**Kick-off: sound-powered micro flying robot**

Our customer is a research laboratory that studies how very small machines can fly without carrying a battery or a lead. It needs a micro flying robot driven by sound alone, and a way to launch it from the laboratory's existing rig. The first units go straight into flight experiments. We expect to make about 30 a year.

The rig is fixed. It focuses 40 kHz sound at 300 Pa rms into a spot about 8.6 mm across, in still room air inside an enclosure. The sound can come on at full level at once or rise slowly. At the spot stands an upright post, an ISO 9626 30-gauge needle tube of 0.30 to 0.32 mm outside diameter with a square end. For guided tests, a straight 0.1 mm wire comes up through the post.

What we need:

- It takes off at 300 Pa rms and climbs at least 10 mm in free flight.
- It stays upright in the air by itself. There is no steering and no feedback from the rig.
- It fits within 8 mm across, so that all of it sits in the sound.
- Its flying mass is at most 0.25 mg.
- On the wire it leans no more than 4 degrees, or the video measurements are spoilt.
- A technician sets it down with a vacuum pick. The robot's underside can arrive 0.08 mm off centre and 4 degrees off level. It must find its place from there, on the post or over the wire.

This is a premium research instrument. Cost matters much less than getting units that fly.

The maker is a two-photon microprinting laboratory. It has no budget for tooling. One technician does all the handling under a microscope, so we can't count on gluing tiny pieces together.

## Design

**What the brief comes down to**

The flying mass decides most things. I aim for 184 µg, which weighs 184 × 9.81 = 1.8 µN. The sound must lift that with nothing on board to control it. The other loads are a slightly uneven push at launch, rubbing on the wire, and the vacuum pick.

**1. Turn sound into a steady push**

A hollow chamber with one short neck resonates in sound. Air leaves the neck as a narrow jet and returns from all round, so the chamber feels a steady push. It needs no moving part and no lead.

**2. Spin the body instead of pointing the jets down**

I estimate 2.8 µN from each neck at 300 Pa rms.

- *Jets down, no blades.* Three give 8.4 µN, far more than the weight. But at hover each carries 0.6 µN, and a 5% mismatch at a 1.3 mm radius tips the craft with 0.04 nN m. That moment always acts about the same body axis, and nothing opposes it.
- *Jets along the tangent, with blades.* There is less lift to spare, but unevenness turns with the body and averages out, and the spin resists tilting.

The brief rules out steering, so I choose the rotor. It has three arms, the fewest that give equal inertia about every level axis. The necks point anticlockwise seen from above, so the body turns clockwise.

**3. Tune the chamber to 40 kHz**

Each cavity is a spheroid 0.80 mm wide and 0.87 mm tall, with a volume of 0.29 mm³. The neck is 0.10 mm long with a straight 0.25 mm bore. With corrections for both neck ends and for air friction, the moving air is 0.313 mm long. The resonance is 343,000 / 2π × √(0.0491 / (0.2915 × 0.313)) = 40.1 kHz.

By the same formula, a bore of 0.23 mm gives 38 kHz and one of 0.27 mm gives 42 kHz. Trial prints must therefore settle the bore. The lip is only 0.01 mm thick, because a blunt lip sheds a much weaker jet. The neck wall thickens to 0.025 mm at its root. The neck is the only opening, since a drain hole would detune the cavity.

**4. Match the torque to the mass**

The jets act 1.3 mm from the axis: 3 × 2.8 × 1.3 = 11 nN m. I estimate that hovering takes 6 to 9 nN m. Resonators further out would add torque, but they would shorten the blades and lengthen the arms.

This sets the shell wall at 0.01 mm. At 0.02 mm the three shells would gain about 78 µg, and the upper estimate would become 9 × 262 / 184 = 12.8 nN m, more than the jets give.

**5. Blades for very slow, thin flow**

The blades reach 3.36 mm from the axis, so the rotor sweeps 6.72 mm. At a lift coefficient of 0.6, hover comes at about 5,000 rpm before losses at the root and tip: ½ × 1.2 × 0.6 × 524² × 18 × 10⁻¹² = 1.8 µN, where 18 mm⁴ is chord times radius squared, summed along the three blades.

The Reynolds number is then only about 50, where a thin arched sheet serves better than a thick aerofoil. Each blade is a 0.01 mm circular arc at 20 degrees of pitch. Its chord tapers from 0.6 mm at the root to 0.5 mm at a radius of 2.95 mm, and the tip is rounded. A lip 0.04 mm deep under the trailing edge adds lift and stiffens the sheet. It runs out toward the tip.

Bending is slight. Lift of 0.6 µN acts about 1 mm outboard of the shell, and even a flat sheet would see 6 × 0.6 × 10⁻⁶ / (0.58 × 0.01²) = 0.06 MPa. Drying and handling are the real dangers.

**6. Two guide holes, far apart**

One disk with a short hole would let the rotor flop over on the wire. I use two 0.58 mm disks, each with a 0.14 mm hole. The holes span 0.82 mm from end to end, so the lean on a 0.1 mm wire is 0.04 / 0.82 = 2.8 degrees. Flat arms 0.15 mm wide run from both disks to the poles of the shells. Six slender posts tie the upper and lower arms together.

Each hole has a funnel beneath it with a 0.34 mm mouth. With the pick 4 degrees off level, the wire's edge reaches the upper funnel up to 0.12 mm off centre, inside the mouth's 0.17 mm radius. It would miss a plain 0.14 mm hole, and the rotor would hang there. Three stays brace the upper funnel.

**7. A seat that centres the flier and lets it go**

At this size a flat face could cling. The flier stands on three pointed pips, 0.02 mm high, at a radius of 0.19 mm. If one jet is 5% strong, its 0.14 µN tips the flier with 0.14 × 0.46 = 0.06 nN m. Until the blades lift, the weight resists with 1.8 × 0.095 = 0.17 nN m; after that the spin must hold it level.

The seat is a separate 0.43 mm sleeve on the post, so its mass stays behind. A short cone on top enters the lower funnel with 0.017 mm of play a side at its tip. The flier is clear of it after rising 0.065 mm. A pin up to the second disk would guide longer, but I expect a whirling hub to roll round it and stay there. The funnel wall lies 55 degrees from the axis, so the flier can slide down the cone's edge if friction there is below tan 35° = 0.7. Rubbing at the pips lowers that limit.

The socket is 0.34 mm across and 0.12 mm deep, for the 0.30 to 0.32 mm tube and its glue. A 0.11 mm bore passes the wire.

**8. One print for the flier, one for the seat**

Moulding can't draw the cores of three closed cavities, and it needs tooling. Half-shells would have to be glued along 0.01 mm rims, and a leak would detune them. At 30 a year, two-photon printing in acrylate resin suits both pieces. Where print fields overlap, seams 0.004 mm high are accepted on the blades and shells.

Nothing is bought in for the product, and it has no cables or hoses.

**Making**

1. Print trial resonators and keep the bore that pushes hardest at 40 kHz.
2. Print the flier upright, blades on top, on its three pads and three pips, over a water-soluble release layer.
3. Print the seat on its socket rim, so that no support marks the top or the cone.
4. Wash the flier through its necks with several changes of solvent. One cavity left full would hold over 0.3 mg of resin, more than the flier weighs.
5. Float the flier off, dry it at the critical point so that surface tension can't crush it, and cure it under ultraviolet light.
6. Inspect the bores and blades, and weigh the flier.

**Assembly and service**

1. Glue the seat on the post, keeping the bore clear.
2. For guided tests, push the polished wire up through the post and seat.
3. Lower the flier with the vacuum pick, blades uppermost. Where the pick holds it, and how the wire gets past the pick, must be worked out before release.
4. For free flight, switch the sound on at full level.
5. Replace a damaged flier whole. The seat stays on the post.

**Check against the brief**

| Target | Verdict |
|---|---|
| Tuned to 40 kHz | 40.1 kHz calculated; to be tested on each bore |
| Take-off at 300 Pa rms | To be tested; 11 nN m against 6 to 9, both estimates |
| Climb of 10 mm | To be tested; the sound weakens away from the focus |
| Upright without steering | To be tested |
| Within 8 mm across | Met, 6.72 mm |
| At most 0.25 mg flying | Met, 0.184 mg |
| Lean on the wire under 4 degrees | Met, 2.8 degrees |
| Placing 0.08 mm and 4 degrees off | Not yet met; the funnels are wide enough, but on the bare seat a pip can start 0.27 mm off the axis, beyond the 0.215 mm rim, and may catch there. Before release the seat must widen to 0.6 mm, and both sliding home and lifting off the larger flat top must be tested |
| Fits post and wire | Met for size; the 0.34 mm socket takes the tube's 0.32 mm, and the 0.11 mm bore and 0.14 mm holes take the 0.1 mm wire. The grip is still open, as the gluing row says |
| No tooling, no gluing of tiny pieces | Partly met; no tooling and a one-piece flier, but the 0.43 mm seat must be glued to the post. Before release its socket must be made to grip the 0.30 to 0.32 mm tube without glue, and the grip tested |
| Cost | Not costed |

The model doesn't yet include either seat change: it still has the 0.43 mm seat, with a socket sized for glue.

These weak spots stay open:

- If the sound rises slowly, the whirl may throw the flier off the cone before it can hover. Such starts need the wire. We must ask the laboratory whether every free flight may start at full level.
- The flier rubs on the wire and will climb it slowly. Trials must show how much torque that takes.
- The cone's tip has a rim only 0.005 mm wide round the bore. If threading the wire chips it, the tip must be widened.
- The blades may warp as they dry, and a finger would crush the flier. Blades that lose their pitch in trial prints must be stiffened, and only the pick may touch the flier.

design.py (build123d, millimetres) builds the pieces and their assembly, and ends with product, the parts list, where each made piece names the folder of its shop programs. Its other words: bodies: what moves as one, the first standing still; joints: a tree, each at 0 in the pose drawn; holds_by: the pair that keeps a setting, or hand, or load; stops: copies that meet at the end of a range; order: each copy with the way it comes from, and how far; show: about six seconds of the product at work; comes_out: pulls right out; seat: steadied by a rider; yearly: how many are made in a year; spec: the ratings, loads, sizes and flows of such a product; balances: it walks, flies, swims or balances.

FILE: design.py
"""Acoustic rotor microflier: three Helmholtz resonators spin it in 40 kHz sound, and three blades lift it off its seat."""

from math import cos, degrees, pi, radians, sin, sqrt

from build123d import *


ARMS = 3
HEADING = 76  # of the first arm, from +x

SEAT_D = 0.43
SEAT_H = 0.16
SOCKET_D = 0.34  # glued on the rig's post, an ISO 9626 30G needle tube (0.30 to 0.32)
SOCKET_H = 0.12  # its floor stands square on the tube's end
SOCKET_LEAD_IN = 0.015
WIRE_BORE = 0.11  # passes the rig's 0.1 mm guide wire, from the post up through both hub disks
PIN_D = 0.27  # root of the launch pin, a short cone; a straight or longer pin would trap the whirling hub
PIN_TIP_D = 0.12
PIN_H = 0.085  # ends just under the lower guide hole

# Hub: two disks, far apart so that the rotor doesn't wobble on the guide wire; heights count from the lower disk's underside
HEIGHT = 0.89
DISK_D = 0.58
LOWER_T = 0.05  # lower disk and arms
UPPER_T = 0.02  # upper disk and arms
GUIDE_HOLE_D = 0.14  # runs on the guide wire
FUNNEL_D = 0.34  # mouth of the funnel under each guide hole, which finds the wire at 5 degrees of tilt
FUNNEL_WALL = 0.015
UPPER_FUNNEL_H = 0.1
LOWER_FUNNEL_H = 0.07  # also centres the flier on the launch pin, and is too flat to wedge on it
LOWER_HOLE_L = 0.01
PIP_R = 0.19  # three pointed pips, level with the pads, are all that rests on the seat, so that it can't cling
PIP_D = 0.03
PIP_TIP_D = 0.002

# Ladder frames from the hub to the resonators
ARM_W = 0.15
POST_RADII = (0.23, 0.8)
POST_W = 0.05
POST_T = 0.015

# Resonators: airtight shells, each with one straight neck on the tangent
RESONATOR_R = 1.3
RESONATOR_Z = 0.44
SHELL_D = 0.82
SHELL_H = 0.89
SHELL_WALL = 0.01
NECK_BORE = 0.25
NECK_L = 0.1
LIP_WALL = 0.01  # a thin lip sheds the jet; a blunt one gives a fraction of the thrust
NECK_FLARE = 0.015  # the wall thickens by this toward the shell
PAD_D = 0.17
PAD_H = 0.02

# Blades: circular arcs, level at the leading edge, with a Gurney flap under the trailing edge
TIP_R = 3.36
PITCH = 20
CONING = 1  # degrees by which a blade rises toward its tip
BLADE_Z = 0.865  # leading edge at the root
BLADE_T = 0.01
# Stations: radius, leading edge ahead of the arm's centre line, chord, flap height, droop of the leading edge
ROOT = (RESONATOR_R, 0.37, 0.6, 0.04, 0)
SHOULDER = (2.95, 0.3, 0.5, 0.04, 0)
TIP_STATIONS = [SHOULDER, (3.1, 0.29, 0.48, 0.03, 0), (3.23, 0.27, 0.44, 0.02, 0), (3.32, 0.21, 0.33, 0.01, 0.01), (TIP_R, 0.11, 0.16, 0.005, 0.04)]
# Seams across each blade, where the print fields overlap: radius on the centre line, slant from the chord
SEAMS = [(2.06, -38), (2.41, 12)]
# Seam on each shell, below the neck: its middle outward and upward from the shell's centre, its slant, its length
SHELL_SEAM = (0.08, -0.21, 48, 0.18)
SEAM_W = 0.02
SEAM_H = 0.004

DECKS = ((0, LOWER_T), (HEIGHT - UPPER_T, UPPER_T))
CAVITY_D = SHELL_D - 2 * SHELL_WALL
CAVITY_H = SHELL_H - 2 * SHELL_WALL
NECK_ROOT = sqrt(CAVITY_D**2 - NECK_BORE**2) / 2  # from the resonator's centre
LIP_R = NECK_BORE / 2 + LIP_WALL
NECK_PLANE = Plane((RESONATOR_R, 0, RESONATOR_Z), x_dir=(1, 0, 0), z_dir=(0, 1, 0))
UPPER_FUNNEL_Z = HEIGHT - UPPER_T - UPPER_FUNNEL_H
ON_BASE = (Align.CENTER, Align.CENTER, Align.MIN)


def spheroid(width, height):
    """A resonator's outside or its cavity, in its place on the first arm."""
    with BuildPart(mode=Mode.PRIVATE) as ball:
        Sphere(width / 2)
        scale(by=(1, 1, height / width))
    return Pos(RESONATOR_R, 0, RESONATOR_Z) * ball.part


def blade_section(radius, lead, chord, flap, droop, proud=0):
    """The arched sheet and its flap at one station, grown all round by proud; the leading edge looks toward -y."""
    arch = chord / (2 * sin(radians(PITCH)))
    top = BLADE_Z + (radius - RESONATOR_R) * sin(radians(CONING)) - droop
    upper, lower = -proud, BLADE_T + proud
    leading = -degrees(proud / arch)
    trailing = 2 * PITCH - leading
    flap_front = 2 * PITCH - degrees(lower / arch)

    def at(angle, depth):
        return (arch - depth) * sin(radians(angle)) - lead, top - arch + (arch - depth) * cos(radians(angle))

    with BuildSketch(Plane.YZ.offset(radius), mode=Mode.PRIVATE) as section:
        with BuildLine():
            ThreePointArc(at(leading, upper), at(PITCH, upper), at(trailing, upper))
            Polyline(at(trailing, upper), at(trailing, lower + flap), at(flap_front, lower + flap), at(flap_front, lower))
            ThreePointArc(at(flap_front, lower), at(PITCH, lower), at(leading, lower))
            Line(at(leading, lower), at(leading, upper))
        make_face()
    return section.sketch


def blade_seams():
    """Two low beads that run round the blade and its flap."""
    with BuildPart(mode=Mode.PRIVATE) as seams:
        loft([blade_section(*station, proud=SEAM_H) for station in (ROOT, SHOULDER)], ruled=True)
        with BuildSketch():
            for radius, slant in SEAMS:
                with Locations((radius, 0)):
                    Rectangle(SEAM_W, TIP_R, rotation=slant)
        extrude(amount=2 * HEIGHT, mode=Mode.INTERSECT)
    return seams.part


def shell_seam():
    """A low bead that slants down the shell from the neck."""
    outward, upward, slant, length = SHELL_SEAM
    with BuildPart(mode=Mode.PRIVATE) as seam:
        add(spheroid(SHELL_D + 2 * SEAM_H, SHELL_H + 2 * SEAM_H))
        with BuildSketch(NECK_PLANE):
            with Locations((outward, -upward)):
                Rectangle(length, SEAM_W, rotation=slant)
        extrude(amount=SHELL_D, mode=Mode.INTERSECT)
    return seam.part


def rotor_arm():
    """One third of the rotor, along +x: ladder frame, resonator and blade."""
    with BuildPart(mode=Mode.PRIVATE) as arm:
        # Lower and upper arm, and the posts between them
        for z, thickness in DECKS:
            with BuildSketch(Plane.XY.offset(z)):
                SlotCenterPoint((RESONATOR_R / 2, 0), (RESONATOR_R, 0), ARM_W)
            extrude(amount=thickness)
        with BuildSketch():
            with Locations(*[(r, 0) for r in POST_RADII]):
                Rectangle(POST_W, POST_T)
        extrude(amount=HEIGHT)

        # Stay from the inner post to the upper funnel's rim, and the pip under the hub
        with Locations((POST_RADII[0] / 2, 0, UPPER_FUNNEL_Z)):
            Box(POST_RADII[0], POST_T, UPPER_T, align=ON_BASE)
        with Locations((PIP_R, 0, -PAD_H)):
            Cone(PIP_TIP_D / 2, PIP_D / 2, PAD_H, align=ON_BASE)

        # Shell, the pad under it, and the neck
        add(spheroid(SHELL_D, SHELL_H))
        add(shell_seam())
        with Locations((RESONATOR_R, 0, -PAD_H)):
            Cylinder(PAD_D / 2, PAD_H + LOWER_T, align=ON_BASE)
        with Locations(NECK_PLANE.offset(NECK_ROOT)):
            Cone(LIP_R + NECK_FLARE, LIP_R, NECK_L, align=ON_BASE)

        # Blade: a straight taper, then the rounded tip over which the flap runs out
        loft([blade_section(*ROOT), blade_section(*SHOULDER)], ruled=True)
        loft([blade_section(*station) for station in TIP_STATIONS])
        add(blade_seams())

        # Cavity, and the bore that is its only opening
        add(spheroid(CAVITY_D, CAVITY_H), mode=Mode.SUBTRACT)
        with BuildSketch(NECK_PLANE):
            Circle(NECK_BORE / 2)
        extrude(amount=NECK_ROOT + NECK_L, mode=Mode.SUBTRACT)
    return arm.part


def make_flier():
    with BuildPart() as flier:
        for z, thickness in DECKS:
            with Locations((0, 0, z)):
                Cylinder(DISK_D / 2, thickness, align=ON_BASE)
        for k in range(ARMS):
            add(rotor_arm(), rotation=(0, 0, k * 360 / ARMS))
        # A funnel under each guide hole, then both holes in line
        for z, depth, land in ((0, LOWER_FUNNEL_H, LOWER_HOLE_L), (UPPER_FUNNEL_Z, UPPER_FUNNEL_H, 0)):
            with Locations((0, 0, z)):
                Cone(FUNNEL_D / 2 + FUNNEL_WALL, GUIDE_HOLE_D / 2 + FUNNEL_WALL, depth + land, align=ON_BASE)
                Cone(FUNNEL_D / 2, GUIDE_HOLE_D / 2, depth, align=ON_BASE, mode=Mode.SUBTRACT)
        Hole(GUIDE_HOLE_D / 2)
    return flier.part


def make_launch_seat():
    with BuildPart() as seat:
        Cylinder(SEAT_D / 2, SEAT_H, align=ON_BASE)
        with Locations((0, 0, SEAT_H)):
            Cone(PIN_D / 2, PIN_TIP_D / 2, PIN_H, align=ON_BASE)
        # Socket for the post, with a lead-in, and the way for the guide wire
        with Locations(-Plane.XY):
            CounterSinkHole(SOCKET_D / 2, SOCKET_D / 2 + SOCKET_LEAD_IN, depth=SOCKET_H, counter_sink_angle=90)
        Hole(WIRE_BORE / 2)
    return seat.part


if __name__ == "__main__":
    assembly = Compound(children=[
        Location((0, 0, 0)) * make_launch_seat(),  # Launch seat-1
        Location((0, 0, SEAT_H + PAD_H), (0, 0, HEADING)) * make_flier(),  # Flier-1
    ])

# The power is sound: a phased array on the ground focuses 40 kHz on the flier, at about 300 Pa rms. Like a controller's
# cabinet this rig is left out, with its post and its guide wire. The flier has no motor, board, cell or cable, so no drives
# are listed: its drive is the air in its three necks, which pushes against nothing on the ground
# At 300 Pa the air in each neck swings at 21 m/s and pushes 2.8 uN along the tangent: 11 nN m in all, clockwise from above.
# The blades carry the flier's 1.8 uN at 4,800 to 6,500 rpm, for 6 to 9 nN m (lift coefficient 0.8 to 0.45, estimated).
SOUND_HZ = 40_000
SOUND_SPEED = 343_000  # mm/s
END_CORRECTION = 1.5  # bore radii, for both ends of the neck together
VISCOUS_LAYER = 0.011  # of air at 40 kHz
CAVITY_VOLUME = pi / 6 * CAVITY_D**2 * CAVITY_H
NECK_AREA = pi / 4 * NECK_BORE**2
AIR_PLUG_L = (NECK_L + END_CORRECTION * NECK_BORE / 2) * (1 + 2 * VISCOUS_LAYER / NECK_BORE)
RESONANCE = SOUND_SPEED / (2 * pi) * sqrt(NECK_AREA / (CAVITY_VOLUME * AIR_PLUG_L))  # 40.1 kHz
PEAK_CLIMB = 12
HOVER_CLIMB = 7
FLIER_GRAMS = 184e-6
SEAT_GRAMS = 16e-6  # estimated from its volume
RESIN_FINISH = "clear #c8cc00 plastic"

product = {
    "name": f"Acoustic rotor microflier, {RESONANCE / 1000:.0f} kHz",
    "yearly": 30,
    "pieces": {
        "Flier": {"folder": "flier", "material": "resin", "finish": RESIN_FINISH},
        "Launch seat": {"folder": "launch_seat", "material": "resin", "finish": RESIN_FINISH},
    },
    "bodies": {"seat": ["Launch seat-1"], "rotor": ["Flier-1"]},
    # The rotor spins without end (flight.turn), and the air lifts it (flight.slide). For free flight the sound is switched on at
    # full level: the rotor leaves the pin within 0.05 s, held within 5 degrees of level by its pips and then by its spin. For a
    # slowly rising level, or in a draught, the guide wire goes through the seat and both disks, and holds it within 3 degrees.
    # It is put back with a vacuum pick (a finger would crush it); its drift and tilt are left out
    "joints": [{"name": "Flight", "type": "turn-slide", "on": "seat", "moves": "rotor", "at": [0, 0, SEAT_H], "axis": [0, 0, 1],
                "range": [0, PEAK_CLIMB], "comes_out": True, "holds_by": "load"}],
    "stops": [{"joint": "flight.slide", "at": 0, "between": ["Flier-1", "Launch seat-1"]}],
    "balances": True,
    "order": [{"put": ["Launch seat-1"]}, {"put": ["Flier-1"], "from": [0, 0, 1], "travel": HEIGHT}],
    "show": [
        {"move": {"flight.turn": -360}, "seconds": 1.5, "steady": True},  # spins up on the seat
        {"move": {"flight.turn": -1080, "flight.slide": PEAK_CLIMB}, "seconds": 1.5, "steady": True},  # lifts off
        {"move": {"flight.turn": -1620, "flight.slide": HOVER_CLIMB}, "seconds": 1.5, "steady": True},  # settles
        {"move": {"flight.turn": -1980}, "seconds": 1.5, "steady": True},  # hovers
    ],
    "spec": {"grams": FLIER_GRAMS + SEAT_GRAMS},
}
